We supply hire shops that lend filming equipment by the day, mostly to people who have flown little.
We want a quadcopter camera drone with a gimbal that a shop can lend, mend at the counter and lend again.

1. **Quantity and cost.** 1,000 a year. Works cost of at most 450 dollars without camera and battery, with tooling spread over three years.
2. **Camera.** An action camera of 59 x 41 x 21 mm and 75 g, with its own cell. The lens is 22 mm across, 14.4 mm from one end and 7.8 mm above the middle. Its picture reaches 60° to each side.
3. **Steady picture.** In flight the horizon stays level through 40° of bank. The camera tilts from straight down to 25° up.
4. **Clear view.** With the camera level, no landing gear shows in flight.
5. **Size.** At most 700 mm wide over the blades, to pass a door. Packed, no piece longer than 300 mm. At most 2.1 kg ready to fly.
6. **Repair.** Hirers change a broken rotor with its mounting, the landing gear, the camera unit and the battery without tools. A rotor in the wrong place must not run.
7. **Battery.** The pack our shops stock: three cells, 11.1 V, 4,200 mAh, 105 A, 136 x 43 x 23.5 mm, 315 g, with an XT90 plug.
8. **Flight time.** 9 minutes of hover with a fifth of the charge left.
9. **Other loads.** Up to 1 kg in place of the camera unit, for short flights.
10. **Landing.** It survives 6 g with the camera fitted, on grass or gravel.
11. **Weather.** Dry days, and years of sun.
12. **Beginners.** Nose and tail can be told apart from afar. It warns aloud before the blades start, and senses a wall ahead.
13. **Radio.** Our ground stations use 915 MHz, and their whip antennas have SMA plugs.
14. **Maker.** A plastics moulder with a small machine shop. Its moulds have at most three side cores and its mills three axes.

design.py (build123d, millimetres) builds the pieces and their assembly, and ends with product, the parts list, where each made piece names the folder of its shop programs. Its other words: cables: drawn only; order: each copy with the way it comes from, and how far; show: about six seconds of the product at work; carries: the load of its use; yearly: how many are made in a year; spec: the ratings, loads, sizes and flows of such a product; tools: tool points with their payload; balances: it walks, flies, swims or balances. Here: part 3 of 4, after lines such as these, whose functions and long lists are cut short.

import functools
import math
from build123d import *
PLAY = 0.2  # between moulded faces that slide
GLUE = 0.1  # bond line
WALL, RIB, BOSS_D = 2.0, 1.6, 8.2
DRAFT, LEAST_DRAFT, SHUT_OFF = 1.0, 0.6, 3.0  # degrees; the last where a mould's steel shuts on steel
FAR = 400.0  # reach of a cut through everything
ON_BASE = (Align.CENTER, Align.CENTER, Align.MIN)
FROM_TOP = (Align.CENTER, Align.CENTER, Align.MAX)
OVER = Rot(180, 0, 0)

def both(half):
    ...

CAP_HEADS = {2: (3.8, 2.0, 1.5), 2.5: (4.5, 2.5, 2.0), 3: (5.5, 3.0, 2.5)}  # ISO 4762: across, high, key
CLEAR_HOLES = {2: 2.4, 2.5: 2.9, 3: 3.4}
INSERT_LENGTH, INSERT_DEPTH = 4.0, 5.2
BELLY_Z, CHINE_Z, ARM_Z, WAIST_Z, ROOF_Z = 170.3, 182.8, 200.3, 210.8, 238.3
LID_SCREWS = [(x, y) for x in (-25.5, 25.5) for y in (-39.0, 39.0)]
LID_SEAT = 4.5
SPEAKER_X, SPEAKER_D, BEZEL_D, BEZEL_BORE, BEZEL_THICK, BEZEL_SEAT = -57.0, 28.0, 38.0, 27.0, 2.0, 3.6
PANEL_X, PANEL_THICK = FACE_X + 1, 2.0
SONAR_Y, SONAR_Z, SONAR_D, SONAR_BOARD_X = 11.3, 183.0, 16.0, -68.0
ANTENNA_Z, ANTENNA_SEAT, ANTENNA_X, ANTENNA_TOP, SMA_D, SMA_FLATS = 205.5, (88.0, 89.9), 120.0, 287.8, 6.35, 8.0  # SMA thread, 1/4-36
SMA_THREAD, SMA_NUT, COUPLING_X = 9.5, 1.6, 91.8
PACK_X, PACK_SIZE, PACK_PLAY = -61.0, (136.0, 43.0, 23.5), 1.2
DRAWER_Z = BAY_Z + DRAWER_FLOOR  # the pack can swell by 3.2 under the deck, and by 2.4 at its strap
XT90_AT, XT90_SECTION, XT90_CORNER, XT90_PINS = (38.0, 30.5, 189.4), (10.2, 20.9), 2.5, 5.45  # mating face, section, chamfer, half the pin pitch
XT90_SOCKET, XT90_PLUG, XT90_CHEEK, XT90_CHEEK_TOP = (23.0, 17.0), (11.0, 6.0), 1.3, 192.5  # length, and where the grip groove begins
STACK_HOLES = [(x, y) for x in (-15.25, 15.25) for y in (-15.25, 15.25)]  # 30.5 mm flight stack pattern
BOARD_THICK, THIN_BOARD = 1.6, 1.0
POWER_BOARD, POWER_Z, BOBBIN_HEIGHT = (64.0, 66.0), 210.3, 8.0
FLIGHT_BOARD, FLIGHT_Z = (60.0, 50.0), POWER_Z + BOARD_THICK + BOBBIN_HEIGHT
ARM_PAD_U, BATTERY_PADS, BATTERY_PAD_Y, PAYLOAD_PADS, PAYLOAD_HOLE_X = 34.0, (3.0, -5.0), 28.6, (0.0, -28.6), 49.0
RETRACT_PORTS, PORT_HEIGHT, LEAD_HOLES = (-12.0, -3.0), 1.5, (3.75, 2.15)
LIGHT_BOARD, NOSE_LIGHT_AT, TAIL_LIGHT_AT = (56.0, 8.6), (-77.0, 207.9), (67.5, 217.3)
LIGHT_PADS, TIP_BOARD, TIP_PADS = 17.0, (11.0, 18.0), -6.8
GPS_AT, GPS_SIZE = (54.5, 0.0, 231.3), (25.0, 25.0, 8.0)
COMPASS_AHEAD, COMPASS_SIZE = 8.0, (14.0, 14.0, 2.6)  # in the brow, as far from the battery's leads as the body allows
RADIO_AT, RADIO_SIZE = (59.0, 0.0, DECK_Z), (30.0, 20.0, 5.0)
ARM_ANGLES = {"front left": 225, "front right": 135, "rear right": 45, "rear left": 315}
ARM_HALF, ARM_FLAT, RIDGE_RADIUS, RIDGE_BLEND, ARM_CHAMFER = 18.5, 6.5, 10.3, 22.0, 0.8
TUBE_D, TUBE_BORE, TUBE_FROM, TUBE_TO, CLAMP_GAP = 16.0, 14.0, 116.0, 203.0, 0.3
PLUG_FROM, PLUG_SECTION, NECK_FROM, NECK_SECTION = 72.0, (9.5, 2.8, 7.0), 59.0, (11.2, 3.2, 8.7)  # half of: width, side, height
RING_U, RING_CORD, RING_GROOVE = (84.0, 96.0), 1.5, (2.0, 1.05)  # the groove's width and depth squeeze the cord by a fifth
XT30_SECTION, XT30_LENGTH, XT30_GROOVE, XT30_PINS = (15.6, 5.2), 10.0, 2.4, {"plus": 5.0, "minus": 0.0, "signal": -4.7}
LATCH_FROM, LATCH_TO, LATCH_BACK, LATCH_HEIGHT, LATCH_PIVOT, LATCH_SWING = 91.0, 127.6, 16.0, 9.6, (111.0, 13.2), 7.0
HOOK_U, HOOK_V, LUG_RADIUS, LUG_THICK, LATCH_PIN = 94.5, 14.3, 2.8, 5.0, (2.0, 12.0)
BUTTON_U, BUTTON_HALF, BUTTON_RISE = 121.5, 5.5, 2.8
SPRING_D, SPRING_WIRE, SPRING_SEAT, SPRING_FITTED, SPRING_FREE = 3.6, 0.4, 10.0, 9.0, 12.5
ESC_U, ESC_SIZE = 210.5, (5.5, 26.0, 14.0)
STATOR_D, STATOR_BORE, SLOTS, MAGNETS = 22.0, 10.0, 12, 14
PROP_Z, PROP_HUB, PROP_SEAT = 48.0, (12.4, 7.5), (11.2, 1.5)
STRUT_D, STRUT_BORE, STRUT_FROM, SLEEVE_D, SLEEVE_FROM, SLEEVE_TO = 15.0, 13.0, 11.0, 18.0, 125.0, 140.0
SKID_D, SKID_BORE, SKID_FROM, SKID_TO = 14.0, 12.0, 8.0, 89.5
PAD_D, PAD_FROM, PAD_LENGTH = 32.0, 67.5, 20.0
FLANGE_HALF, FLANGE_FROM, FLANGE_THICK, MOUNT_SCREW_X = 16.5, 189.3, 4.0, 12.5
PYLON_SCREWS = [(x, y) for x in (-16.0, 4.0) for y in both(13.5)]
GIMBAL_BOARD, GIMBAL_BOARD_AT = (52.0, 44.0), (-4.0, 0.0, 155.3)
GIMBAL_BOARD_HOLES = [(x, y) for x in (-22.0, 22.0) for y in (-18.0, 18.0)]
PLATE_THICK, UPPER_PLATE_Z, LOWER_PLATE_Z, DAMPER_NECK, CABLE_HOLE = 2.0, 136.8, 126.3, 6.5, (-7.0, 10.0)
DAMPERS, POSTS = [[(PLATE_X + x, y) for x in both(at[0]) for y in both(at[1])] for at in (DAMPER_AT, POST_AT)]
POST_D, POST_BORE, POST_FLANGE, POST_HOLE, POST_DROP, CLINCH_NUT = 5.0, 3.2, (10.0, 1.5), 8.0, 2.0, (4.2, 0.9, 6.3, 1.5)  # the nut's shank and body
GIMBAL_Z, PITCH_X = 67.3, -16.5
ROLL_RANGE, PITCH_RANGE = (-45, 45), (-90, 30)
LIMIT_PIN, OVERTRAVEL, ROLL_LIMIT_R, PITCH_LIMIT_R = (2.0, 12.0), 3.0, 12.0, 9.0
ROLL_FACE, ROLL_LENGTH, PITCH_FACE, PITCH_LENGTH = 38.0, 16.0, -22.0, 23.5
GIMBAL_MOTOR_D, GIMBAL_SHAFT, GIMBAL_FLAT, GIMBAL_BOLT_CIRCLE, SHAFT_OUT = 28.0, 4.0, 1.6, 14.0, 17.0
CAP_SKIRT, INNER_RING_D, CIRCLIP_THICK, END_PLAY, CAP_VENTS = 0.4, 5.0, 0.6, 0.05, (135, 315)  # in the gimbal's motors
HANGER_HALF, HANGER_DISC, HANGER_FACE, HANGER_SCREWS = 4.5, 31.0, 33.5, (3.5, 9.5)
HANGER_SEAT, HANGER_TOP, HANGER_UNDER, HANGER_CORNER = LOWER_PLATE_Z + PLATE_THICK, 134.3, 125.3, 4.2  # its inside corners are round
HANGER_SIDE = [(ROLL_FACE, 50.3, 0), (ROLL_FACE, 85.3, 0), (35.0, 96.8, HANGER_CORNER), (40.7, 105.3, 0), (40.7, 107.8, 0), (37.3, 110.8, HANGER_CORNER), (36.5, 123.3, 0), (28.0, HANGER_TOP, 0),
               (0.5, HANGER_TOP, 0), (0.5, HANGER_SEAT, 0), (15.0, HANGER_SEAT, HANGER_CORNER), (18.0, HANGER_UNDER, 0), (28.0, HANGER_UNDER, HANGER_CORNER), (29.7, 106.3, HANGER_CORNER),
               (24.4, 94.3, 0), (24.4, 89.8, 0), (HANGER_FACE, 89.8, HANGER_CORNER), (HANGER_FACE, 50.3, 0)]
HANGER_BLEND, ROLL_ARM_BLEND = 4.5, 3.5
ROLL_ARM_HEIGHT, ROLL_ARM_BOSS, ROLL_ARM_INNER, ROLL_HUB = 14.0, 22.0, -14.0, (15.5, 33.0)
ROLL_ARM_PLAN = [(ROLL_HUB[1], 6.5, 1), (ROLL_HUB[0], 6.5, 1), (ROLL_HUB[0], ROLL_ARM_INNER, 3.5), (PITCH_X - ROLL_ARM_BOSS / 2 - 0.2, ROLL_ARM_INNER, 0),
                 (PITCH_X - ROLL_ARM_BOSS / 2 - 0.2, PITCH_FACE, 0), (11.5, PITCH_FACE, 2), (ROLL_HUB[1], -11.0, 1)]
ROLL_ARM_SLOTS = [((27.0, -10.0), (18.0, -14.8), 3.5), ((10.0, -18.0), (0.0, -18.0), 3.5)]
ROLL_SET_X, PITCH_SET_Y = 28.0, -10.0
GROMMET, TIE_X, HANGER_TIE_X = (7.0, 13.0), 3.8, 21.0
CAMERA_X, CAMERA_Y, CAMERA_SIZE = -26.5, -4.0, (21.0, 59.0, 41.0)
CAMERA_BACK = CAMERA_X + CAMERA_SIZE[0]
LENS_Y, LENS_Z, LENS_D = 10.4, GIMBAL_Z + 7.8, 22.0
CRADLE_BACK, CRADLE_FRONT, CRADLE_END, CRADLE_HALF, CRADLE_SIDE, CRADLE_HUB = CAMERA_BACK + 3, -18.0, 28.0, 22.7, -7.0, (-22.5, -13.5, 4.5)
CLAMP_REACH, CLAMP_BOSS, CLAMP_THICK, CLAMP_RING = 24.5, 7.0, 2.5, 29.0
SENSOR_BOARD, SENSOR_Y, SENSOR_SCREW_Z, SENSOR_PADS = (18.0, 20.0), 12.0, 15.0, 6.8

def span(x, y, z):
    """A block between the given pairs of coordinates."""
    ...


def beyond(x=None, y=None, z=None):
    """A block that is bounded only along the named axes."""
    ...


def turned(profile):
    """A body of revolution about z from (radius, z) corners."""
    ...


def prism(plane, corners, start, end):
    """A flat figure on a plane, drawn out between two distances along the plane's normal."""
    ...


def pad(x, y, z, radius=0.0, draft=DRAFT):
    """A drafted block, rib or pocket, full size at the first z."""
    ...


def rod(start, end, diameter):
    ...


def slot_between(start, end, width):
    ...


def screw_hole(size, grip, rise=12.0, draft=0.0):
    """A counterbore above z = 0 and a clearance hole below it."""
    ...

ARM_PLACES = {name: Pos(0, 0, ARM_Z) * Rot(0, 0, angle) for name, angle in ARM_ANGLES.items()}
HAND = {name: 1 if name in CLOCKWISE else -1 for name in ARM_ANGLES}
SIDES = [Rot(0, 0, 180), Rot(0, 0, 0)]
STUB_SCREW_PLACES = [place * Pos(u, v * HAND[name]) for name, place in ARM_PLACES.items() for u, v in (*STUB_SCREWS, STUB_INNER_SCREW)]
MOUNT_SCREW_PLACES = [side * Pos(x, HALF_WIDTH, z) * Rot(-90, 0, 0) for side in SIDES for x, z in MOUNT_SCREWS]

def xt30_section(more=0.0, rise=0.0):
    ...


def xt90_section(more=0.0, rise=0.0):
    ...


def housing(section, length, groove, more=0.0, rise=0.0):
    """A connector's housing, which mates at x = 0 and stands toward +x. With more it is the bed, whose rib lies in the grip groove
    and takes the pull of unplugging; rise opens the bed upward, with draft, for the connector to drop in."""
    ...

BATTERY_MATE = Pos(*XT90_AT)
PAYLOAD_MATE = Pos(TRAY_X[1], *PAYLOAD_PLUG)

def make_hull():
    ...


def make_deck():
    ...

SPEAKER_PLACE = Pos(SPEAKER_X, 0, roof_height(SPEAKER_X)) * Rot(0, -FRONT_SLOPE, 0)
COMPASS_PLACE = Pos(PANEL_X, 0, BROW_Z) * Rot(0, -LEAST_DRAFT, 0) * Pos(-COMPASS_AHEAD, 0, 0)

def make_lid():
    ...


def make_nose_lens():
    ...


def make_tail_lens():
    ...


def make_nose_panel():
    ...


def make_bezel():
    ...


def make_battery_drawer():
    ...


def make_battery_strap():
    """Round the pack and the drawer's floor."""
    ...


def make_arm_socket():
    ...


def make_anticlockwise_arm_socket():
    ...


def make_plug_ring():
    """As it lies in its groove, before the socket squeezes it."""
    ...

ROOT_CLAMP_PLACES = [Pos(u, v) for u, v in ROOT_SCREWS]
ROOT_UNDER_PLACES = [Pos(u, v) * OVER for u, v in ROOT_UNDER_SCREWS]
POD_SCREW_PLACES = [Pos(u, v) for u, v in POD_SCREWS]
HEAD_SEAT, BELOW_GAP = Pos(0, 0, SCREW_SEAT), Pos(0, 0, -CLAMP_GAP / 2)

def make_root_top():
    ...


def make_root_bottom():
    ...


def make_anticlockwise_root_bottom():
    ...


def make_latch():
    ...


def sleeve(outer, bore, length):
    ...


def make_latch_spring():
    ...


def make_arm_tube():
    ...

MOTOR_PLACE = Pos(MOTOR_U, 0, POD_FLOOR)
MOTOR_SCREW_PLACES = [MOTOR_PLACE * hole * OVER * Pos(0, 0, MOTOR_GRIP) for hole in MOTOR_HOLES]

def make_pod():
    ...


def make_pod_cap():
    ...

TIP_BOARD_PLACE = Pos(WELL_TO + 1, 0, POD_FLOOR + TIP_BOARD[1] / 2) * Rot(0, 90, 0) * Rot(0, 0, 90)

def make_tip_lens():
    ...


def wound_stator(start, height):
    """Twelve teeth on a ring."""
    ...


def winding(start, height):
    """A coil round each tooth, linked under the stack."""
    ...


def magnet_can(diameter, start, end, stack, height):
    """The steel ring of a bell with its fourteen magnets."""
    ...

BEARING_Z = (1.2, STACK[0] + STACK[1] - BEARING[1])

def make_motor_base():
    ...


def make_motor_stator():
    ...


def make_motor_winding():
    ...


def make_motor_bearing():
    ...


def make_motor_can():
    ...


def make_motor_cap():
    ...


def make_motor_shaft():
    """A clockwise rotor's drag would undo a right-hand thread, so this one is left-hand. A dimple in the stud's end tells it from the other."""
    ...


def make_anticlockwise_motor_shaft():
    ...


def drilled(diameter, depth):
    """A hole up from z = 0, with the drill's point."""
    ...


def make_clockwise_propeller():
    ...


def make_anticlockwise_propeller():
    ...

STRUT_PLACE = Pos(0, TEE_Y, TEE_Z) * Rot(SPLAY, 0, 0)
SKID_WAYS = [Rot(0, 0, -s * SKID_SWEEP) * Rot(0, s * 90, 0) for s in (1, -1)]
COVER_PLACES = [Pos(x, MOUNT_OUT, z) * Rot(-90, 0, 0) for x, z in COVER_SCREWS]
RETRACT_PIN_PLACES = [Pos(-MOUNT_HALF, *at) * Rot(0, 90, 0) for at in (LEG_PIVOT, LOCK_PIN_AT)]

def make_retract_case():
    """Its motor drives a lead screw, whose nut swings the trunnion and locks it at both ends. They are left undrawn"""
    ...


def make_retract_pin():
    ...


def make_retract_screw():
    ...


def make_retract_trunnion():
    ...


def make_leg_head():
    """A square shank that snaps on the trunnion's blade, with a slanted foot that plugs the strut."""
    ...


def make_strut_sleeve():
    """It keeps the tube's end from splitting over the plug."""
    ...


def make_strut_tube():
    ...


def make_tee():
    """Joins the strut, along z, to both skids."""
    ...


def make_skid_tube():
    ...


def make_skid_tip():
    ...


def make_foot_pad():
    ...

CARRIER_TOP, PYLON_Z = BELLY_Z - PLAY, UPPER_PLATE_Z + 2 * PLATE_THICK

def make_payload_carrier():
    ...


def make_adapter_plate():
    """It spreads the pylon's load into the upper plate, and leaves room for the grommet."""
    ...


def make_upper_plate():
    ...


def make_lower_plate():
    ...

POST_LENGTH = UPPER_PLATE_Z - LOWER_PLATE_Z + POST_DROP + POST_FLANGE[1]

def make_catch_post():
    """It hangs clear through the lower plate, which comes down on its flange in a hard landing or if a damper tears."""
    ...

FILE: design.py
def make_damper():
    neck, gap = DAMPER_NECK / 2, UPPER_PLATE_Z - LOWER_PLATE_Z - PLATE_THICK
    a, b = gap / 2, gap / 2 + PLATE_THICK
    with BuildPart() as damper:
        with BuildSketch(Plane.XZ):
            with BuildLine():
                Polyline((4.6, a), (neck, a), (neck, b), (5, b), (5, b + 1.2), (4.2, b + 2), (2.2, b + 2), (2.2, a - 1))
                ThreePointArc((2.2, a - 1), (5, 0), (2.2, 1 - a))
                Polyline((2.2, 1 - a), (2.2, -b - 2), (4.2, -b - 2), (5, -b - 1.2), (5, -b), (neck, -b), (neck, -a), (4.6, -a))
                ThreePointArc((4.6, -a), (6.5, 0), (4.6, a))
            make_face()
        revolve(axis=Axis.Z)
    return damper.part


def bolt_circle(first):
    return [Rot(0, 0, first + 90 * k) * Pos(GIMBAL_BOLT_CIRCLE / 2, 0) for k in range(4)]


# Each gimbal motor stands on z = 0 with its shaft down through the bracket.
ROLL_MOTOR_PLACE = Pos(ROLL_FACE, 0, GIMBAL_Z) * Rot(0, 90, 0) * Rot(0, 0, 180)
PITCH_MOTOR_PLACE = Pos(PITCH_X, PITCH_FACE, GIMBAL_Z) * Rot(90, 0, 0)
ROLL_BOLTS, PITCH_BOLTS = bolt_circle(45), bolt_circle(75)
ROLL_GRIP, PITCH_GRIP = 2.3, 5.5
ROLL_SCREW_PLACES = [ROLL_MOTOR_PLACE * bolt * OVER * Pos(0, 0, ROLL_GRIP) for bolt in ROLL_BOLTS]
PITCH_SCREW_PLACES = [PITCH_MOTOR_PLACE * bolt * OVER * Pos(0, 0, PITCH_GRIP) for bolt in PITCH_BOLTS]
# Limit pins: the roll arm's faces and the cradle's hub meet them 3 degrees beyond each end of their ranges
HUB_ANGLE = OVERTRAVEL + math.degrees(math.asin((CRADLE_HUB[2] + LIMIT_PIN[0] / 2) / PITCH_LIMIT_R))
ROLL_LIMITS = [ROLL_MOTOR_PLACE * Pos(s * ROLL_LIMIT_R, 0) * OVER for s in (1, -1)]
PITCH_LIMITS = [PITCH_MOTOR_PLACE * Rot(0, 0, s * HUB_ANGLE - end) * Pos(PITCH_LIMIT_R, 0) * OVER for s, end in zip((1, -1), PITCH_RANGE)]
SHAFT_CLEARANCE, LEAD_IN, CLAMP_TAPPED, CLAMP_DRILLED = 6.0, 0.4, 6.5, 8.0


def boss_on_bar(diameter, half, length, blend):
    """A disc about the origin with a bar that runs along +x from it."""
    with BuildSketch() as figure:
        Circle(diameter / 2)
        Rectangle(length, 2 * half, align=(Align.MIN, Align.CENTER))
        fillet(figure.vertices().filter_by_position(Axis.X, 1, diameter / 2), blend)
    return figure.face()


def hanger_front():
    """The hanger seen from behind: a disc for the motor and a bar above it."""
    return Plane((0, 0, GIMBAL_Z), (0, 0, 1), (1, 0, 0)) * boss_on_bar(HANGER_DISC, HANGER_HALF, HANGER_TOP - GIMBAL_Z, HANGER_BLEND)


def roll_arm_side():
    """The roll arm seen from the side: a boss for the motor and the arm behind it."""
    return Plane((PITCH_X, 0, GIMBAL_Z), (1, 0, 0), (0, 1, 0)) * boss_on_bar(ROLL_ARM_BOSS, ROLL_ARM_HEIGHT / 2, ROLL_HUB[1] - PITCH_X, ROLL_ARM_BLEND)


def make_hanger():
    with BuildPart() as hanger:
        add(prism(Plane.XZ, HANGER_SIDE, -HANGER_DISC, HANGER_DISC))
        extrude(hanger_front(), amount=60, both=True, mode=Mode.INTERSECT)
        add(ROLL_MOTOR_PLACE * rod((0, 0, 1), (0, 0, -6), SHAFT_CLEARANCE), mode=Mode.SUBTRACT)
        add([place * screw_hole(2, ROLL_GRIP, 3) for place in ROLL_SCREW_PLACES], mode=Mode.SUBTRACT)
        add([place * rod((0, 0, 0), (0, 0, LIMIT_PIN[1]), LIMIT_PIN[0]) for place in ROLL_LIMITS], mode=Mode.SUBTRACT)
        add([rod((x, 0, HANGER_SEAT), (x, 0, HANGER_TOP), 3) for x in HANGER_SCREWS], mode=Mode.SUBTRACT)
    return hanger.part


def shaft_bore(length):
    """A reamed bore for a gimbal motor's shaft, up from its lead-in at z = 0."""
    r = GIMBAL_SHAFT / 2
    return turned([(0, 0), (r + LEAD_IN, 0), (r, LEAD_IN), (r, length + 1), (0, length + 1)])


def make_roll_arm():
    half = ROLL_ARM_HEIGHT / 2
    with BuildPart() as arm:
        add(prism(Plane.XY, ROLL_ARM_PLAN, GIMBAL_Z - ROLL_ARM_BOSS, GIMBAL_Z + ROLL_ARM_BOSS))
        extrude(roll_arm_side(), amount=30, both=True, mode=Mode.INTERSECT)
        for slot in ROLL_ARM_SLOTS:
            extrude(Plane.XY.offset(GIMBAL_Z) * slot_between(*slot), amount=half, both=True, mode=Mode.SUBTRACT)
        add(PITCH_MOTOR_PLACE * rod((0, 0, 1), (0, 0, -9), SHAFT_CLEARANCE), mode=Mode.SUBTRACT)
        add([place * screw_hole(2, PITCH_GRIP, 3) for place in PITCH_SCREW_PLACES], mode=Mode.SUBTRACT)
        add([place * rod((0, 0, 0), (0, 0, LIMIT_PIN[1]), LIMIT_PIN[0]) for place in PITCH_LIMITS], mode=Mode.SUBTRACT)
        add(Pos(ROLL_HUB[1], 0, GIMBAL_Z) * Rot(0, -90, 0) * shaft_bore(ROLL_HUB[1] - ROLL_HUB[0]), mode=Mode.SUBTRACT)
        add(rod((ROLL_SET_X, 0, GIMBAL_Z), (ROLL_SET_X, ROLL_ARM_PLAN[0][1], GIMBAL_Z), 3), mode=Mode.SUBTRACT)
    return arm.part


CLAMP_SCREWS = [(LENS_Y, GIMBAL_Z + s * CLAMP_REACH) for s in (1, -1)]
SENSOR_SCREWS = [(SENSOR_Y, GIMBAL_Z + s * SENSOR_SCREW_Z) for s in (1, -1)]
CLAMP_BOSS_SIDES = (LENS_Y - CLAMP_BOSS / 2 - 3, LENS_Y + CLAMP_BOSS / 2 + 3)
CLAMP_BOSS_X = CAMERA_X + 0.3  # short of the camera's face, so that the clamp presses on the camera


def cradle_outline():
    """The cradle seen from the front, in y and z."""
    _, hub_y, hub_half = CRADLE_HUB
    boss, crest = CLAMP_BOSS / 2, CLAMP_REACH + CLAMP_BOSS / 2
    half = [(hub_y, hub_half, 1), (CRADLE_SIDE, hub_half, 3.2), (CRADLE_SIDE, CRADLE_HALF, 4), (LENS_Y - boss - 1.5, CRADLE_HALF, 3.2), (LENS_Y - boss + 0.5, crest, 2),
            (LENS_Y + boss - 0.5, crest, 2), (LENS_Y + boss + 1.5, CRADLE_HALF, 3.2), (CRADLE_END, CRADLE_HALF, 1)]
    return [(y, GIMBAL_Z + z, r) for y, z, r in half] + [(y, GIMBAL_Z - z, r) for y, z, r in reversed(half)]


def camera_outline(more=0.0, end=CAMERA_Y + CAMERA_SIZE[1]):
    half = CAMERA_SIZE[2] / 2 + more
    return [(y, GIMBAL_Z + z, 3 + more) for y, z in ((CAMERA_Y - more, -half), (end + more, -half), (end + more, half), (CAMERA_Y - more, half))]


def make_cradle():
    hub_x, hub_y, _ = CRADLE_HUB
    with BuildPart() as cradle:
        add(prism(Plane.YZ, cradle_outline(), CLAMP_BOSS_X, CRADLE_BACK))
        add(prism(Plane.YZ, camera_outline(PLAY), -FAR, CAMERA_BACK), mode=Mode.SUBTRACT)
        add(beyond(x=(-FAR, hub_x), y=(-FAR, CLAMP_BOSS_SIDES[0])), mode=Mode.SUBTRACT)
        add(beyond(x=(-FAR, CRADLE_FRONT), y=(CLAMP_BOSS_SIDES[1], FAR)), mode=Mode.SUBTRACT)
        add(Pos(PITCH_X, hub_y, GIMBAL_Z) * Rot(-90, 0, 0) * shaft_bore(CAMERA_Y - hub_y), mode=Mode.SUBTRACT)
        add(rod((hub_x, PITCH_SET_Y, GIMBAL_Z), (PITCH_X, PITCH_SET_Y, GIMBAL_Z), 3), mode=Mode.SUBTRACT)
        for y, z in CLAMP_SCREWS:
            add(rod((CLAMP_BOSS_X, y, z), (CLAMP_BOSS_X + CLAMP_TAPPED, y, z), 2), mode=Mode.SUBTRACT)
            add(Pos(CLAMP_BOSS_X, y, z) * Rot(0, 90, 0) * drilled(1.6, CLAMP_DRILLED), mode=Mode.SUBTRACT)
        add([rod((CAMERA_BACK, y, z), (CRADLE_BACK, y, z), 2) for y, z in SENSOR_SCREWS], mode=Mode.SUBTRACT)
    return cradle.part


def make_lens_clamp():
    """Lies flat, with the camera's y along x and its z along y, from the lens's axis."""
    ears, ear = [z - LENS_Z for _, z in CLAMP_SCREWS], CLAMP_BOSS / 2 + 0.3
    with BuildPart() as clamp:
        with BuildSketch():
            Circle(CLAMP_RING / 2)
            Polygon((-12, -8), (-ear, -22), (ear, -22), (12, -8), align=None)
            with Locations((0, sum(ears) / 2)):
                SlotCenterToCenter(ears[0] - ears[1], 2 * ear, rotation=90)
            Circle(LENS_D / 2 + PLAY, mode=Mode.SUBTRACT)
            with Locations((0, -22)):
                SlotOverall(11, 3.4, rotation=90, mode=Mode.SUBTRACT)
            with Locations(*[(0, z) for z in ears]):
                Circle(CLEAR_HOLES[2] / 2, mode=Mode.SUBTRACT)
        extrude(amount=CLAMP_THICK)
    return clamp.part


SENSOR_PLACE = Pos(CRADLE_BACK, SENSOR_Y, GIMBAL_Z) * Rot(0, 90, 0) * Rot(0, 0, 90)
SENSOR_RISE, SENSOR_EAR, SENSOR_LEAD = 4.6, 1.6, 1.2


def sensor_notch():
    """It grips the lead, so that the board's pads take no pull."""
    return pad((-SENSOR_BOARD[0] / 2 - WALL, 0), both(SENSOR_LEAD / 2), (SENSOR_RISE - THIN_BOARD, 0), draft=-SHUT_OFF)


def make_sensor_cover():
    width, height = SENSOR_BOARD
    with BuildPart() as cover:
        add(pad(both(width / 2 + RIB), both(height / 2 + RIB), (0, SENSOR_RISE + 1.4), RIB))
        with BuildSketch():
            SlotCenterToCenter(2 * SENSOR_SCREW_Z, 6.4, rotation=90)
        extrude(amount=SENSOR_EAR)
        add([pad(both(width / 2 + GLUE), both(height / 2 + GLUE), (SENSOR_RISE, 0), 0.8, -DRAFT), sensor_notch()], mode=Mode.SUBTRACT)
        with Locations(*[(0, s * SENSOR_SCREW_Z, SENSOR_EAR) for s in (1, -1)]):
            Hole(CLEAR_HOLES[2] / 2)
    return cover.part


def gimbal_motor(length, flange, bolts, flat):
    """Base, stator, winding, bearing, can, cap and shaft of a gimbal motor; the shaft's flat is turned so far from -x."""
    r, shaft, rim, lip = GIMBAL_MOTOR_D / 2, GIMBAL_SHAFT / 2, length * 0.65 - 1, flange[1] + 0.3
    stack = (6.2, length - 9.8)
    top, skirt, race = sum(stack), r - CAP_SKIRT, INNER_RING_D / 2
    vents = [Rot(0, 0, angle) * rod((r - 2, 0, top), (r + 1, 0, top), 2.4) for angle in CAP_VENTS]
    with BuildPart() as base:
        add(turned([(4, 0), (flange[0] / 2, 0), (flange[0] / 2, flange[1]), (10.5, flange[1]), (10.5, 4.8), (STATOR_BORE / 2, 4.8), (STATOR_BORE / 2, top), (4, top), (4, top - 3), (3, top - 3), (3, 3), (4, 3)]))
        add([bolt * rod((0, 0, 0), (0, 0, 4.4), 2) for bolt in bolts], mode=Mode.SUBTRACT)
    with BuildPart() as can:  # its steel ring runs on inside the cap's skirt, behind magnets as long as the stack
        add(Rot(0, 0, CAP_VENTS[0] + 180 / MAGNETS) * magnet_can(2 * skirt, lip, length - 2, *stack))
        add(Pos(0, 0, lip) * sleeve(GIMBAL_MOTOR_D, 2 * skirt, rim - lip))
        add(vents, mode=Mode.SUBTRACT)
    with BuildPart() as cap:
        add(turned([(skirt, rim), (r, rim), (r, length - 0.4), (r - 0.4, length), (shaft, length), (shaft, top + END_PLAY), (race, top + END_PLAY), (race, top + 0.5), (4, top + 0.5),
                    (4, length - 2), (skirt, length - 2)]))
        add(vents, mode=Mode.SUBTRACT)
    with BuildPart() as spindle:
        add(turned([(0, -SHAFT_OUT), (shaft - 0.31, -SHAFT_OUT), (shaft - 0.01, 0.3 - SHAFT_OUT), (shaft - 0.01, length), (0, length)]))
        add(Rot(0, 0, flat) * span((-3, -GIMBAL_FLAT), both(3), (-SHAFT_OUT, -7)), mode=Mode.SUBTRACT)
        # A circlip and the cap's hub hold the rotor between the bearings' inner rings; the clip is drawn as part of the shaft
        add(rod((0, 0, -END_PLAY), (0, 0, -END_PLAY - CIRCLIP_THICK), INNER_RING_D))
    return {"base": base.part, "stator": wound_stator(*stack), "winding": winding(*stack), "can": can.part, "cap": cap.part,
            "shaft": spindle.part, "bearings": [Pos(0, 0, z) for z in (0, top - 3)]}


def make_gimbal_bearing():
    return sleeve(8, GIMBAL_SHAFT + 0.02, 3)  # MR84


def make_camera_body():
    with BuildPart() as body:
        add(prism(Plane.YZ, camera_outline(), CAMERA_X + 1.2, CAMERA_BACK))
        with Locations((CAMERA_X + 11, 42, GIMBAL_Z + CAMERA_SIZE[2] / 2)):
            Cylinder(6.4, 0.6, mode=Mode.SUBTRACT)
            Cylinder(5.8, 1)
        with Locations(*[(CAMERA_X + 4, y, GIMBAL_Z + CAMERA_SIZE[2] / 2) for y in (31, 33.5, 50.5)]):
            Hole(0.8, 0.6)
    return body.part


CAMERA_DISPLAY = (42.5, GIMBAL_Z + 7, 12.4, 15.4)


def make_camera_front():
    y, z, width, height = CAMERA_DISPLAY
    with BuildPart() as front:
        add(prism(Plane.YZ, camera_outline(), CAMERA_X, CAMERA_X + 1.2))
        with BuildSketch(Plane.YZ.offset(CAMERA_X)):
            with Locations((y, z)):
                RectangleRounded(width, height, 1.2)
            with Locations((31.7, GIMBAL_Z - 8), (31.7, GIMBAL_Z - 14.5)):
                Circle(2.1)
        extrude(amount=1.2, mode=Mode.SUBTRACT)
        with Locations(Pos(CAMERA_X, y, GIMBAL_Z - 10) * Rot(0, -90, 0)):
            Cylinder(6, 0.8, mode=Mode.SUBTRACT)
            Cone(5.4, 4.8, 1)
    return front.part


def make_camera_display():
    y, z, width, height = CAMERA_DISPLAY
    with BuildPart() as display:
        with BuildSketch(Plane.YZ.offset(CAMERA_X + 0.4)):
            with Locations((y, z)):
                RectangleRounded(width, height, 1.2)
        extrude(amount=0.8)
    return display.part


def make_camera_lens():
    r = LENS_D / 2
    with BuildPart() as lens:
        with BuildSketch(Plane.XZ):
            with BuildLine():
                Polyline((0, 7.4), (0, 0), (r, 0), (r, 6), (r - 1, 7), (r - 2.5, 7), (6, 5.4))
                RadiusArc((6, 5.4), (0, 7.4), -10)
            make_face()
        revolve(axis=Axis.Z)
    return lens.part


# ---------------------------------------------------------------- boards and bought electrics

def bare_board(size, thick, corner, holes=(), hole=3.2):
    with BuildPart() as board:
        with BuildSketch():
            RectangleRounded(*size, corner)
            if holes:
                with Locations(*holes):
                    Circle(hole / 2, mode=Mode.SUBTRACT)
        extrude(amount=thick)
    return board.part


def arm_pads(name):
    """Where an arm's plus and minus leads enter the power board."""
    return [tuple((ARM_PLACES[name] * Pos(ARM_PAD_U, HAND[name] * XT30_PINS[pin])).position)[:2] for pin in ("plus", "minus")]


def make_power_board():
    with BuildPart() as board:
        add(bare_board(POWER_BOARD, BOARD_THICK, 3, STACK_HOLES))
        with Locations(*[(x, BATTERY_PAD_Y) for x in BATTERY_PADS]):
            Hole(LEAD_HOLES[0] / 2)
        with Locations(*[pad for name in ARM_ANGLES for pad in arm_pads(name)]):
            Hole(LEAD_HOLES[1] / 2)
    return board.part


def make_flight_board():
    return bare_board(FLIGHT_BOARD, BOARD_THICK, 1, STACK_HOLES)


def make_gimbal_board():
    with BuildPart() as board:
        add(bare_board(GIMBAL_BOARD, BOARD_THICK, 2, GIMBAL_BOARD_HOLES, 2.2))
        with Locations((CABLE_HOLE[0] - GIMBAL_BOARD_AT[0], 0)):  # the gimbal's leads come up here, to sockets on top
            Hole(GROMMET[0] / 2)
    return board.part


def make_sensor_board():
    return bare_board(SENSOR_BOARD, THIN_BOARD, 1)


def make_light_board():
    return bare_board(LIGHT_BOARD, THIN_BOARD, 1)


def make_tip_board():
    return bare_board(TIP_BOARD, THIN_BOARD, 1)


def block(size, radius, align=ON_BASE):
    with BuildPart() as unit:
        Box(*size, align=align)
        fillet(unit.edges(), radius)
    return unit.part


def make_sonar():
    with BuildPart() as sonar:
        add(span((SONAR_BOARD_X, SONAR_BOARD_X + BOARD_THICK), both(22), (SONAR_Z - 10, SONAR_Z + 10)))
        add(span((SONAR_BOARD_X, SONAR_BOARD_X + 3.4), both(15), (SONAR_Z - 6, SONAR_Z + 6)))
        r, length = SONAR_D / 2, SONAR_BOARD_X - PANEL_X - 0.8
        can = turned([(0, 0), (r, 0), (r, length), (r - 1, length), (r - 1, length - 5), (4, length - 3), (0, length - 5)])
        add([Pos(SONAR_BOARD_X, s * SONAR_Y, SONAR_Z) * Rot(0, -90, 0) * can for s in (1, -1)])
    return sonar.part


def make_speaker():
    r = SPEAKER_D / 2
    return turned([(0, -1.4), (6.5, -1.4), (r - 1, 0), (r, 0), (r, -2), (8, -3.4), (8, -5.4), (0, -5.4)])


def make_speaker_dome():
    with BuildPart() as dome:
        with BuildSketch(Plane.XZ):
            with BuildLine():
                Polyline((0, 0), (0, -1.4), (6.5, -1.4), (6.5, -1))
                RadiusArc((6.5, -1), (0, 0), -21.6)
            make_face()
        revolve(axis=Axis.Z)
    return dome.part


def make_satellite_receiver():
    with BuildPart() as receiver:
        Box(*GPS_SIZE[:2], 4, align=FROM_TOP)
        Box(GPS_SIZE[0] - 3, GPS_SIZE[1] - 5, GPS_SIZE[2], align=FROM_TOP)
    return receiver.part


def make_antenna_socket():
    """SMA bulkhead socket; z = 0 is the wall's inner face."""
    with BuildPart() as socket:
        with BuildSketch():
            RegularPolygon(SMA_FLATS / 2, 6, major_radius=False)
        extrude(amount=-2)
        add(turned([(0, -7), (1.5, -7), (1.5, 0), (SMA_D / 2, 0), (SMA_D / 2, SMA_THREAD), (0, SMA_THREAD)]))
    return socket.part


def make_antenna_nut():
    with BuildPart() as nut:
        with BuildSketch():
            RegularPolygon(SMA_FLATS / 2, 6, major_radius=False)
            Circle(SMA_D / 2, mode=Mode.SUBTRACT)
        extrude(amount=SMA_NUT)
    return nut.part


COUPLING_DEPTH = ANTENNA_SEAT[0] + SMA_THREAD - COUPLING_X


def make_antenna():
    """Its coupling begins at x = 0, and is tightened to 0.6 N m on the socket's end, metal on metal, with the fixed elbow upright."""
    elbow, top = ANTENNA_X - COUPLING_X, ANTENNA_TOP - ANTENNA_Z
    with BuildPart() as antenna:
        add(Rot(0, 90, 0) * turned([(SMA_D / 2, 0), (4.6, 0), (4.6, 1), (5, 1.6), (5, 9.5), (4.6, 10), (4.6, 22), (3.2, 22), (3.2, elbow), (0, elbow), (0, COUPLING_DEPTH), (SMA_D / 2, COUPLING_DEPTH)]))
        with BuildSketch(Plane.XZ):
            with BuildLine():
                Polyline((elbow, top), (elbow, -5), (elbow + 4.2, -5), (elbow + 4.7, -4.5), (elbow + 4.7, 12), (elbow + 3.9, top - 3.9))
                RadiusArc((elbow + 3.9, top - 3.9), (elbow, top), -3.9)
            make_face()
        revolve(axis=Axis((elbow, 0, 0), (0, 0, 1)))
    return antenna.part


def xt30(male):
    """XT30 (2+2): two power and two signal contacts. It mates at x = 0 and stands toward +x."""
    contacts = [(XT30_PINS["plus"], 0, 2.0), (XT30_PINS["minus"], 0, 2.0), (XT30_PINS["signal"], 1, 0.8), (XT30_PINS["signal"], -1, 0.8)]
    with BuildPart() as connector:
        add(housing(xt30_section, XT30_LENGTH, XT30_GROOVE))
        add(prism(Plane.YZ, [(y, z, 1.5 * (y > 0)) for y, z in xt30_section()], 0, XT30_LENGTH), mode=Mode.INTERSECT)
        for v, w, d in contacts:
            if male:
                add(rod((-5, v, w), (0, v, w), d))
            else:
                add(rod((0, v, w), (5.5, v, w), d + 0.04), mode=Mode.SUBTRACT)
    return connector.part


def xt90(male):
    """XT90. It mates at x = 0 and stands toward +x; the battery's half has a nose that enters the aircraft's."""
    reach = 9.0
    with BuildPart() as connector:
        add(housing(xt90_section, *(XT90_SOCKET if male else XT90_PLUG)))
        if male:
            add(prism(Plane.YZ, xt90_section(-1.15), 0, reach + 0.3), mode=Mode.SUBTRACT)
            add([rod((1, 0, z), (reach + 1, 0, z), 4.5) for z in both(XT90_PINS)])
        else:
            add(prism(Plane.YZ, xt90_section(-1.2), -reach, 0))
            chamfer(connector.edges().group_by(Axis.X)[0], 0.5)
            add([rod((-reach, 0, z), (0, 0, z), 4.54) for z in both(XT90_PINS)], mode=Mode.SUBTRACT)
    return connector.part


def make_bobbin():
    """Rubber mount with an M3 stud below and an M3 hole above."""
    return turned([(0, -6), (1.5, -6), (1.5, 0), (3.2, 0), (3.2, BOBBIN_HEIGHT), (1.5, BOBBIN_HEIGHT), (1.5, BOBBIN_HEIGHT - 4.5), (0, BOBBIN_HEIGHT - 4.5)])


# ---------------------------------------------------------------- standard parts

@functools.cache
def socket_screw(size, length, head=None):
    """ISO 4762, or another head given as (across, high, key)."""
    across, high, key = head or CAP_HEADS[size]
    r, tip = size / 2, 0.12 * size
    crown = [(across / 2, 0.9 * high), (0.46 * across, high)] if not head else [(across / 2, 0.25), (0.45 * across, 0.45 * high), (0.25 * across, high)]
    with BuildPart() as screw:
        add(turned([(0, -length), (r - tip, -length), (r, tip - length), (r, 0), (across / 2, 0), *crown, (0, high)]))
        with BuildSketch(Plane.XY.offset(high)):
            RegularPolygon(key / 2, 6, major_radius=False)
        extrude(amount=-0.55 * high, mode=Mode.SUBTRACT)
    return screw.part


def make_set_screw():
    with BuildPart() as screw:
        add(turned([(0, -4), (1.15, -4), (1.5, -3.65), (1.5, 0), (0, 0)]))
        with BuildSketch():
            RegularPolygon(0.75, 6, major_radius=False)
        extrude(amount=-1.5, mode=Mode.SUBTRACT)
    return screw.part


@functools.cache
def brass_insert(size):
    return turned([(size / 2, 0), (size / 2 + 0.5, 0), (size / 2 + 0.5, -INSERT_LENGTH), (size / 2, -INSERT_LENGTH)])


def spring_pin(diameter, length):
    """ISO 8752, as it sits in its hole."""
    r, wall, tip = diameter / 2, diameter / 5, diameter / 10
    with BuildPart() as pin:
        add(turned([(r - wall, 0), (r - tip, 0), (r, 3 * tip), (r, length - 3 * tip), (r - tip, length), (r - wall, length)]))
        add(span((0, diameter), both(0.1), (0, length)), mode=Mode.SUBTRACT)
    return pin.part


def make_grommet():
    hole, bore, flange = CABLE_HOLE[1] / 2, GROMMET[0] / 2, GROMMET[1] / 2
    return turned([(bore, -1.5), (flange, -1.5), (flange, 0), (hole, 0), (hole, PLATE_THICK), (flange, PLATE_THICK), (flange, PLATE_THICK + 1.5), (bore, PLATE_THICK + 1.5)])


RAIL_WIDTH, TIED_LEAD = (ROLL_ARM_INNER - PITCH_FACE - ROLL_ARM_SLOTS[1][2]) / 2, 1.8
TIE_Y = {"sensor": ROLL_ARM_INNER - RAIL_WIDTH / 2, "pitch": PITCH_FACE + RAIL_WIDTH / 2}


def cable_tie(width, height):
    """A band round that section about the x axis, with its head below."""
    with BuildPart() as tie:
        with BuildSketch(Plane.YZ):
            RectangleRounded(width + 1.6, height + 1.6, 0.8)
            Rectangle(width, height, mode=Mode.SUBTRACT)
        extrude(amount=1.25, both=True)
        add(span(both(1.8), both(1.9), (-height / 2 - 3, -height / 2 - 0.2)))
    return tie.part


def make_cable_tie():
    """Through the roll arm's slot, round one of its rails and the lead on it."""
    return cable_tie(RAIL_WIDTH, ROLL_ARM_HEIGHT + TIED_LEAD)


def make_hanger_tie():
    """Round the hanger's beam and the leads on both sides of it."""
    return cable_tie(HANGER_TOP - HANGER_UNDER, 2 * (HANGER_HALF + TIED_LEAD))


def make_clinch_nut():
    shank, sunk, body, high = CLINCH_NUT
    return turned([(1.5, -sunk), (shank / 2, -sunk), (shank / 2, 0), (body / 2, 0), (body / 2, high), (1.5, high)])


# ---------------------------------------------------------------- assembly

ARMS = list(ARM_PLACES.values())
ROTORS = [place * MOTOR_PLACE for place in ARMS]
KEYED = [place * Rot(0 if HAND[name] > 0 else 180, 0, 0) for name, place in ARM_PLACES.items()]  # the connector lies the other way up in the anticlockwise arms
LATCHES = [place * flip for place in ARMS for flip in (Rot(0, 0, 0), OVER)]
STRUTS = [side * STRUT_PLACE for side in SIDES]
SKIDS = [strut * place for strut in STRUTS for place in SKID_WAYS]
NOSE_LIGHT_PLACE = Pos(NOSE_LIGHT_AT[0], 0, NOSE_LIGHT_AT[1]) * Rot(0, -90, 0) * Rot(0, 0, 90)
TAIL_LIGHT_PLACE = Pos(TAIL_LIGHT_AT[0], 0, TAIL_LIGHT_AT[1]) * Rot(0, 90, 0) * Rot(0, 0, 90)
CLAMP_PLACE = Location(Plane.YZ.offset(CAMERA_X - CLAMP_THICK)) * Pos(LENS_Y, LENS_Z)
GIMBAL_BOARD_PLACES = [Pos(*GIMBAL_BOARD_AT) * Pos(x, y) for x, y in GIMBAL_BOARD_HOLES]
PYLON_PLACES = [Pos(x, y, PYLON_Z) * OVER for x, y in PYLON_SCREWS]
POST_PLACES = [Pos(x, y, UPPER_PLATE_Z) * OVER for x, y in POSTS]
HANGER_TIE_Z = (HANGER_TOP + HANGER_UNDER) / 2
BUTTON_HEAD = (5.7, 1.65, 2.0)  # ISO 7380 M3


def at_each(outer, inner):
    return [a * b for a in outer for b in inner]


def placed(places, piece):
    return [place * piece for place in places]


if __name__ == "__main__":
    roll, pitch = gimbal_motor(ROLL_LENGTH, (GIMBAL_MOTOR_D, 1.8), ROLL_BOLTS, 90), gimbal_motor(PITCH_LENGTH, (GIMBAL_MOTOR_D + 4, 2.0), PITCH_BOLTS, 0)
    assembly = Compound(children=[
        Pos() * make_hull(),  # Hull-1
        Pos() * make_deck(),  # Deck-1
        Pos() * make_lid(),  # Lid-1
        Pos() * make_nose_panel(),  # Nose panel-1
        Pos() * make_nose_lens(),  # Nose lens-1
        Pos() * make_tail_lens(),  # Tail lens-1
        SPEAKER_PLACE * Pos(0, 0, -BEZEL_SEAT) * make_bezel(),  # Bezel-1
        SPEAKER_PLACE * Pos(0, 0, -BEZEL_SEAT) * make_speaker(),  # Speaker-1
        SPEAKER_PLACE * Pos(0, 0, -BEZEL_SEAT) * make_speaker_dome(),  # Speaker dome-1
        Pos() * make_sonar(),  # Sonar-1
        Pos() * make_battery_drawer(),  # Battery drawer-1
        Pos(PACK_X + PACK_SIZE[0] / 2, 0, DRAWER_Z) * block(PACK_SIZE, 2),  # Battery-1
        Pos() * make_battery_strap(),  # Battery strap-1
        BATTERY_MATE * xt90(False),  # Battery plug-1
        BATTERY_MATE * Rot(0, 0, 180) * xt90(True),  # Battery socket-1
        Pos(0, 0, POWER_Z) * make_power_board(),  # Power board-1
        Pos(0, 0, FLIGHT_Z) * make_flight_board(),  # Flight board-1
        *placed([Pos(x, y, POWER_Z + BOARD_THICK) for x, y in STACK_HOLES], make_bobbin()),  # Rubber mount
        *placed([NOSE_LIGHT_PLACE, TAIL_LIGHT_PLACE], make_light_board()),  # Light board
        Pos(*GPS_AT) * make_satellite_receiver(),  # Satellite receiver-1
        COMPASS_PLACE * block(COMPASS_SIZE, 0.4),  # Compass-1
        Pos(*RADIO_AT) * block(RADIO_SIZE, 0.5),  # Radio-1
        Pos(ANTENNA_SEAT[0], 0, ANTENNA_Z) * Rot(0, 90, 0) * make_antenna_socket(),  # Antenna socket-1
        Pos(ANTENNA_SEAT[1], 0, ANTENNA_Z) * Rot(0, 90, 0) * make_antenna_nut(),  # Antenna nut-1
        Pos(COUPLING_X, 0, ANTENNA_Z) * make_antenna(),  # Antenna-1
        *placed(ARMS[::2], make_arm_socket()),  # Arm socket
        *placed(ARMS[1::2], make_anticlockwise_arm_socket()),  # Anticlockwise arm socket
        *placed([*at_each(KEYED, [Pos(PLUG_FROM - PLAY) * Rot(0, 180, 0)]), PAYLOAD_MATE], xt30(False)),  # Contact socket
        *placed([*at_each(KEYED, [Pos(PLUG_FROM)]), PAYLOAD_MATE * Rot(0, 180, 0)], xt30(True)),  # Contact plug
        *placed(ARMS[::2], make_root_bottom()),  # Root bottom
        *placed(ARMS[1::2], make_anticlockwise_root_bottom()),  # Anticlockwise root bottom
        *placed(ARMS, make_root_top()),  # Root top
        *placed(at_each(ARMS, [Pos(u) for u in RING_U]), make_plug_ring()),  # Plug ring
        *placed(LATCHES, make_latch()),  # Latch
        *placed(at_each(ARMS, [Pos(LATCH_PIVOT[0], s * LATCH_PIVOT[1], -ARM_FLAT) for s in (1, -1)]), spring_pin(*LATCH_PIN)),  # Latch pin
        *placed(at_each(LATCHES, [Pos(BUTTON_U, SPRING_SEAT) * Rot(-90, 0, 0)]), make_latch_spring()),  # Latch spring
        *placed(at_each(ARMS, [Pos(TUBE_FROM)]), make_arm_tube()),  # Arm tube
        *placed(ARMS, make_pod()),  # Pod
        *placed(ARMS, make_pod_cap()),  # Pod cap
        *placed(ARMS, make_tip_lens()),  # Tip lens
        *placed(at_each(ARMS, [TIP_BOARD_PLACE]), make_tip_board()),  # Tip board

        *placed(at_each(ARMS, [Pos(ESC_U + ESC_SIZE[0] / 2, 0, -ESC_SIZE[2] / 2)]), block(ESC_SIZE, 0.8)),  # Speed controller
        *placed(ROTORS, make_motor_base()),  # Motor base
        *placed(ROTORS, make_motor_stator()),  # Motor stator
        *placed(ROTORS, make_motor_winding()),  # Motor winding
        *placed(at_each(ROTORS, [Pos(0, 0, z) for z in BEARING_Z]), make_motor_bearing()),  # Motor bearing
        *placed(ROTORS, make_motor_can()),  # Motor can
        *placed(ROTORS, make_motor_cap()),  # Motor cap
        *placed(ROTORS[::2], make_motor_shaft()),  # Motor shaft
        *placed(ROTORS[1::2], make_anticlockwise_motor_shaft()),  # Anticlockwise motor shaft
        *placed(at_each(ROTORS[::2], [Pos(0, 0, PROP_Z + PROP_HUB[1] / 2)]), make_clockwise_propeller()),  # Clockwise propeller
        *placed(at_each(ROTORS[1::2], [Pos(0, 0, PROP_Z + PROP_HUB[1] / 2)]), make_anticlockwise_propeller()),  # Anticlockwise propeller
        *placed(SIDES, make_retract_case()),  # Retract case
        *placed(SIDES, make_retract_trunnion()),  # Retract trunnion
        *placed(at_each(SIDES, RETRACT_PIN_PLACES), make_retract_pin()),  # Retract pin
        *placed(at_each(SIDES, COVER_PLACES), make_retract_screw()),  # Retract screw
        *placed(SIDES, make_leg_head()),  # Leg head
        *placed(at_each(STRUTS, [Pos(0, 0, STRUT_FROM)]), make_strut_tube()),  # Strut tube
        *placed(at_each(STRUTS, [Pos(0, 0, SLEEVE_FROM)]), make_strut_sleeve()),  # Strut sleeve
        *placed(STRUTS, make_tee()),  # Tee
        *placed(at_each(SKIDS, [Pos(0, 0, SKID_FROM)]), make_skid_tube()),  # Skid tube
        *placed(at_each(SKIDS, [Pos(0, 0, SKID_TO)]), make_skid_tip()),  # Skid tip
        *placed(at_each(SKIDS, [Pos(0, 0, PAD_FROM)]), make_foot_pad()),  # Foot pad
        Pos() * make_payload_carrier(),  # Payload carrier-1
        Pos(*GIMBAL_BOARD_AT) * make_gimbal_board(),  # Gimbal board-1
        Pos(0, 0, UPPER_PLATE_Z + PLATE_THICK) * make_adapter_plate(),  # Adapter plate-1
        Pos(0, 0, UPPER_PLATE_Z) * make_upper_plate(),  # Upper plate-1
        Pos(0, 0, LOWER_PLATE_Z) * make_lower_plate(),  # Lower plate-1
        *placed([Pos(x, y, (LOWER_PLATE_Z + PLATE_THICK + UPPER_PLATE_Z) / 2) for x, y in DAMPERS], make_damper()),  # Damper
        *placed([Pos(CABLE_HOLE[0], 0, z) for z in (LOWER_PLATE_Z, UPPER_PLATE_Z)], make_grommet()),  # Grommet
        *placed(POST_PLACES, make_catch_post()),  # Catch post
        Pos() * make_hanger(),  # Hanger-1
        Pos(HANGER_TIE_X, 0, HANGER_TIE_Z) * Rot(90, 0, 0) * make_hanger_tie(),  # Hanger tie-1
        *placed(ROLL_LIMITS + PITCH_LIMITS, spring_pin(*LIMIT_PIN)),  # Limit pin
        ROLL_MOTOR_PLACE * roll["base"],  # Roll motor base-1
        ROLL_MOTOR_PLACE * roll["stator"],  # Roll motor stator-1
        ROLL_MOTOR_PLACE * roll["winding"],  # Roll motor winding-1
        *placed(at_each([ROLL_MOTOR_PLACE], roll["bearings"]), make_gimbal_bearing()),  # Roll motor bearing
        ROLL_MOTOR_PLACE * roll["can"],  # Roll motor can-1
        ROLL_MOTOR_PLACE * roll["cap"],  # Roll motor cap-1
        ROLL_MOTOR_PLACE * roll["shaft"],  # Roll motor shaft-1
        Pos() * make_roll_arm(),  # Roll arm-1
        *placed([Pos(TIE_X, y, GIMBAL_Z + TIED_LEAD / 2) for y in TIE_Y.values()], make_cable_tie()),  # Cable tie
        PITCH_MOTOR_PLACE * pitch["base"],  # Pitch motor base-1
        PITCH_MOTOR_PLACE * pitch["stator"],  # Pitch motor stator-1
        PITCH_MOTOR_PLACE * pitch["winding"],  # Pitch motor winding-1
        *placed(at_each([PITCH_MOTOR_PLACE], pitch["bearings"]), make_gimbal_bearing()),  # Pitch motor bearing
        PITCH_MOTOR_PLACE * pitch["can"],  # Pitch motor can-1
        PITCH_MOTOR_PLACE * pitch["cap"],  # Pitch motor cap-1
        PITCH_MOTOR_PLACE * pitch["shaft"],  # Pitch motor shaft-1
        Pos() * make_cradle(),  # Cradle-1
        SENSOR_PLACE * make_sensor_cover(),  # Sensor cover-1
        SENSOR_PLACE * Pos(0, 0, SENSOR_RISE) * Rot(0, 180, 0) * make_sensor_board(),  # Sensor board-1
        Pos() * make_camera_body(),  # Camera body-1
        Pos() * make_camera_front(),  # Camera front-1
        Pos() * make_camera_display(),  # Camera display-1
        Pos(CAMERA_X, LENS_Y, LENS_Z) * Rot(0, -90, 0) * make_camera_lens(),  # Camera lens-1
        CLAMP_PLACE * make_lens_clamp(),  # Lens clamp-1
        *placed(at_each(ARMS, at_each([*ROOT_CLAMP_PLACES, *ROOT_UNDER_PLACES], [HEAD_SEAT])), socket_screw(3, 8)),  # Root screw
        *placed(at_each(ARMS, [*at_each(ROOT_CLAMP_PLACES, [BELOW_GAP]), *ROOT_UNDER_PLACES]), brass_insert(3)),  # Root insert
        *placed(at_each(ARMS, at_each(POD_SCREW_PLACES, [HEAD_SEAT])), socket_screw(3, 8)),  # Pod screw
        *placed(at_each(ARMS, at_each(POD_SCREW_PLACES, [BELOW_GAP])), brass_insert(3)),  # Pod insert
        *placed(at_each(ARMS, MOTOR_SCREW_PLACES), socket_screw(3, 6, BUTTON_HEAD)),  # Motor screw
        *placed(at_each(STUB_SCREW_PLACES, [HEAD_SEAT]), socket_screw(3, 8)),  # Stub screw
        *placed(STUB_SCREW_PLACES, brass_insert(3)),  # Stub insert
        *placed([Pos(x, y, WAIST_Z + LID_SEAT) for x, y in LID_SCREWS], socket_screw(2, 8)),  # Lid screw
        *placed([Pos(x, y, WAIST_Z) for x, y in LID_SCREWS], brass_insert(2)),  # Lid insert
        *placed([Pos(x, y, FLIGHT_Z + BOARD_THICK) for x, y in STACK_HOLES], socket_screw(3, 5, BUTTON_HEAD)),  # Stack screw
        *placed([Pos(x, y, POWER_Z) for x, y in STACK_HOLES], brass_insert(3)),  # Stack insert
        *placed(at_each(MOUNT_SCREW_PLACES, [Pos(0, 0, FLANGE_THICK)]), socket_screw(2.5, 8)),  # Mount screw
        *placed(MOUNT_SCREW_PLACES, brass_insert(2.5)),  # Mount insert
        *placed(at_each(GIMBAL_BOARD_PLACES, [Pos(0, 0, BOARD_THICK)]), socket_screw(2, 5)),  # Board screw
        *placed(GIMBAL_BOARD_PLACES, brass_insert(2)),  # Board insert
        *placed(at_each(PYLON_PLACES, [Pos(0, 0, 2 * PLATE_THICK)]), socket_screw(3, 8, BUTTON_HEAD)),  # Pylon screw
        *placed(at_each(POST_PLACES, [Pos(0, 0, POST_LENGTH)]), socket_screw(3, 20, BUTTON_HEAD)),  # Post screw
        *placed([Pos(x, y, UPPER_PLATE_Z + PLATE_THICK) for x, y in POSTS], make_clinch_nut()),  # Post nut
        *placed(PYLON_PLACES, brass_insert(3)),  # Pylon insert
        *placed([Pos(x, 0, LOWER_PLATE_Z) * OVER for x in HANGER_SCREWS], socket_screw(3, 8, BUTTON_HEAD)),  # Hanger screw
        *placed(ROLL_SCREW_PLACES, socket_screw(2, 6)),  # Roll screw
        *placed(PITCH_SCREW_PLACES, socket_screw(2, 8)),  # Pitch screw
        Pos(ROLL_SET_X, GIMBAL_FLAT + 4, GIMBAL_Z) * Rot(-90, 0, 0) * make_set_screw(),  # Set screw-1
        Pos(PITCH_X - GIMBAL_FLAT - 4, PITCH_SET_Y, GIMBAL_Z) * Rot(0, -90, 0) * make_set_screw(),  # Set screw-2
        *placed([Pos(CAMERA_X - CLAMP_THICK, y, z) * Rot(0, -90, 0) for y, z in CLAMP_SCREWS], socket_screw(2, 8)),  # Clamp screw
        *placed([Pos(CRADLE_BACK + SENSOR_EAR, y, z) * Rot(0, 90, 0) for y, z in SENSOR_SCREWS], socket_screw(2, 4)),  # Sensor screw
    ])


# ---------------------------------------------------------------- product

GREY, BLACK, ANODISED = "#b6bfcc plastic", "#1d1d1f plastic", "#17171a anodised"
ROTOR_MOTOR = "brushless outrunner motor 2214, 920 rpm/V, 11.1 V 200 W, with M5 propeller thread, left-hand on the clockwise two"
ROLL_MOTOR, PITCH_MOTOR = "brushless gimbal motor 2206, 12 V 6 W", "brushless gimbal motor 2212, 12 V 6 W"
CAMERA, SPEAKER = "action camera 59 x 41 x 21 with its own cell", "loudspeaker 28 mm, 8 ohm 1 W, magnetically shielded"
RETRACT = "electric landing gear retract, 12 V geared motor actuator, 80 degrees in 2 s, self-locking, with limit switches"
# Glass-filled nylon carries the flight and landing loads, plain nylon makes the catches, ASA the covers in the sun, and a flame-retardant grade holds the battery
MOULDED = {name: material for material, names in {
    "PA6-GF30": ("Hull", "Deck", "Arm socket", "Anticlockwise arm socket", "Root bottom", "Anticlockwise root bottom", "Root top", "Pod", "Pod cap", "Leg head", "Strut sleeve", "Tee"),
    "PA6": ("Latch", "Skid tip", "Payload carrier"), "ASA": ("Lid", "Nose panel", "Sensor cover"), "PC-ABS V0": ("Battery drawer",), "PC": ("Nose lens", "Tail lens", "Tip lens")}.items() for name in names}


def made(name, material, finish, **more):
    return {name: {"folder": name.lower().replace(" ", "_").replace("-", "_"), "material": material, "finish": finish, **more}}


def unit(name, bought, finish, material, grams, **more):
    return {name: {"bought": bought, "finish": finish, "material": material, "grams": grams, **more}}


def xyz(place, point=(0, 0, 0)):
    return [round(v, 3) for v in (place * Pos(*point)).position]


def way(place, direction):
    return [round(v, 5) for v in (place * Pos(*direction)).position - place.position]


def thread(male, d, pitch, start, end):
    return {"male": male, "d": d, "pitch": pitch, "from": list(start), "to": list(end)}


def copies(name, count, group=0):
    """The names of one group of a piece's copies."""
    return [f"{name}-{group * count + k + 1}" for k in range(count)]


def gimbal_motor_pieces(name, bought, grams, can_grams, bolts):
    holes = [thread(False, 2, 0.4, xyz(bolt), xyz(bolt, (0, 0, 4.4))) for bolt in bolts]
    return {**unit(f"{name} base", bought, ANODISED, "aluminium 6061-T6", 5, threads=holes), **unit(f"{name} stator", bought, "#1f5a3a paint", "electrical steel M270-35A", grams),
            **unit(f"{name} winding", bought, "copper", "copper", 0.6 * grams), **unit(f"{name} bearing", bought, "steel", "bearing steel 100Cr6", 0.6),
            **unit(f"{name} can", bought, "#1668c8 paint", "mild steel S235", can_grams), **unit(f"{name} cap", bought, ANODISED, "aluminium 6061-T6", 5),
            **unit(f"{name} shaft", bought, "steel", "stainless steel 420", 3.5)}
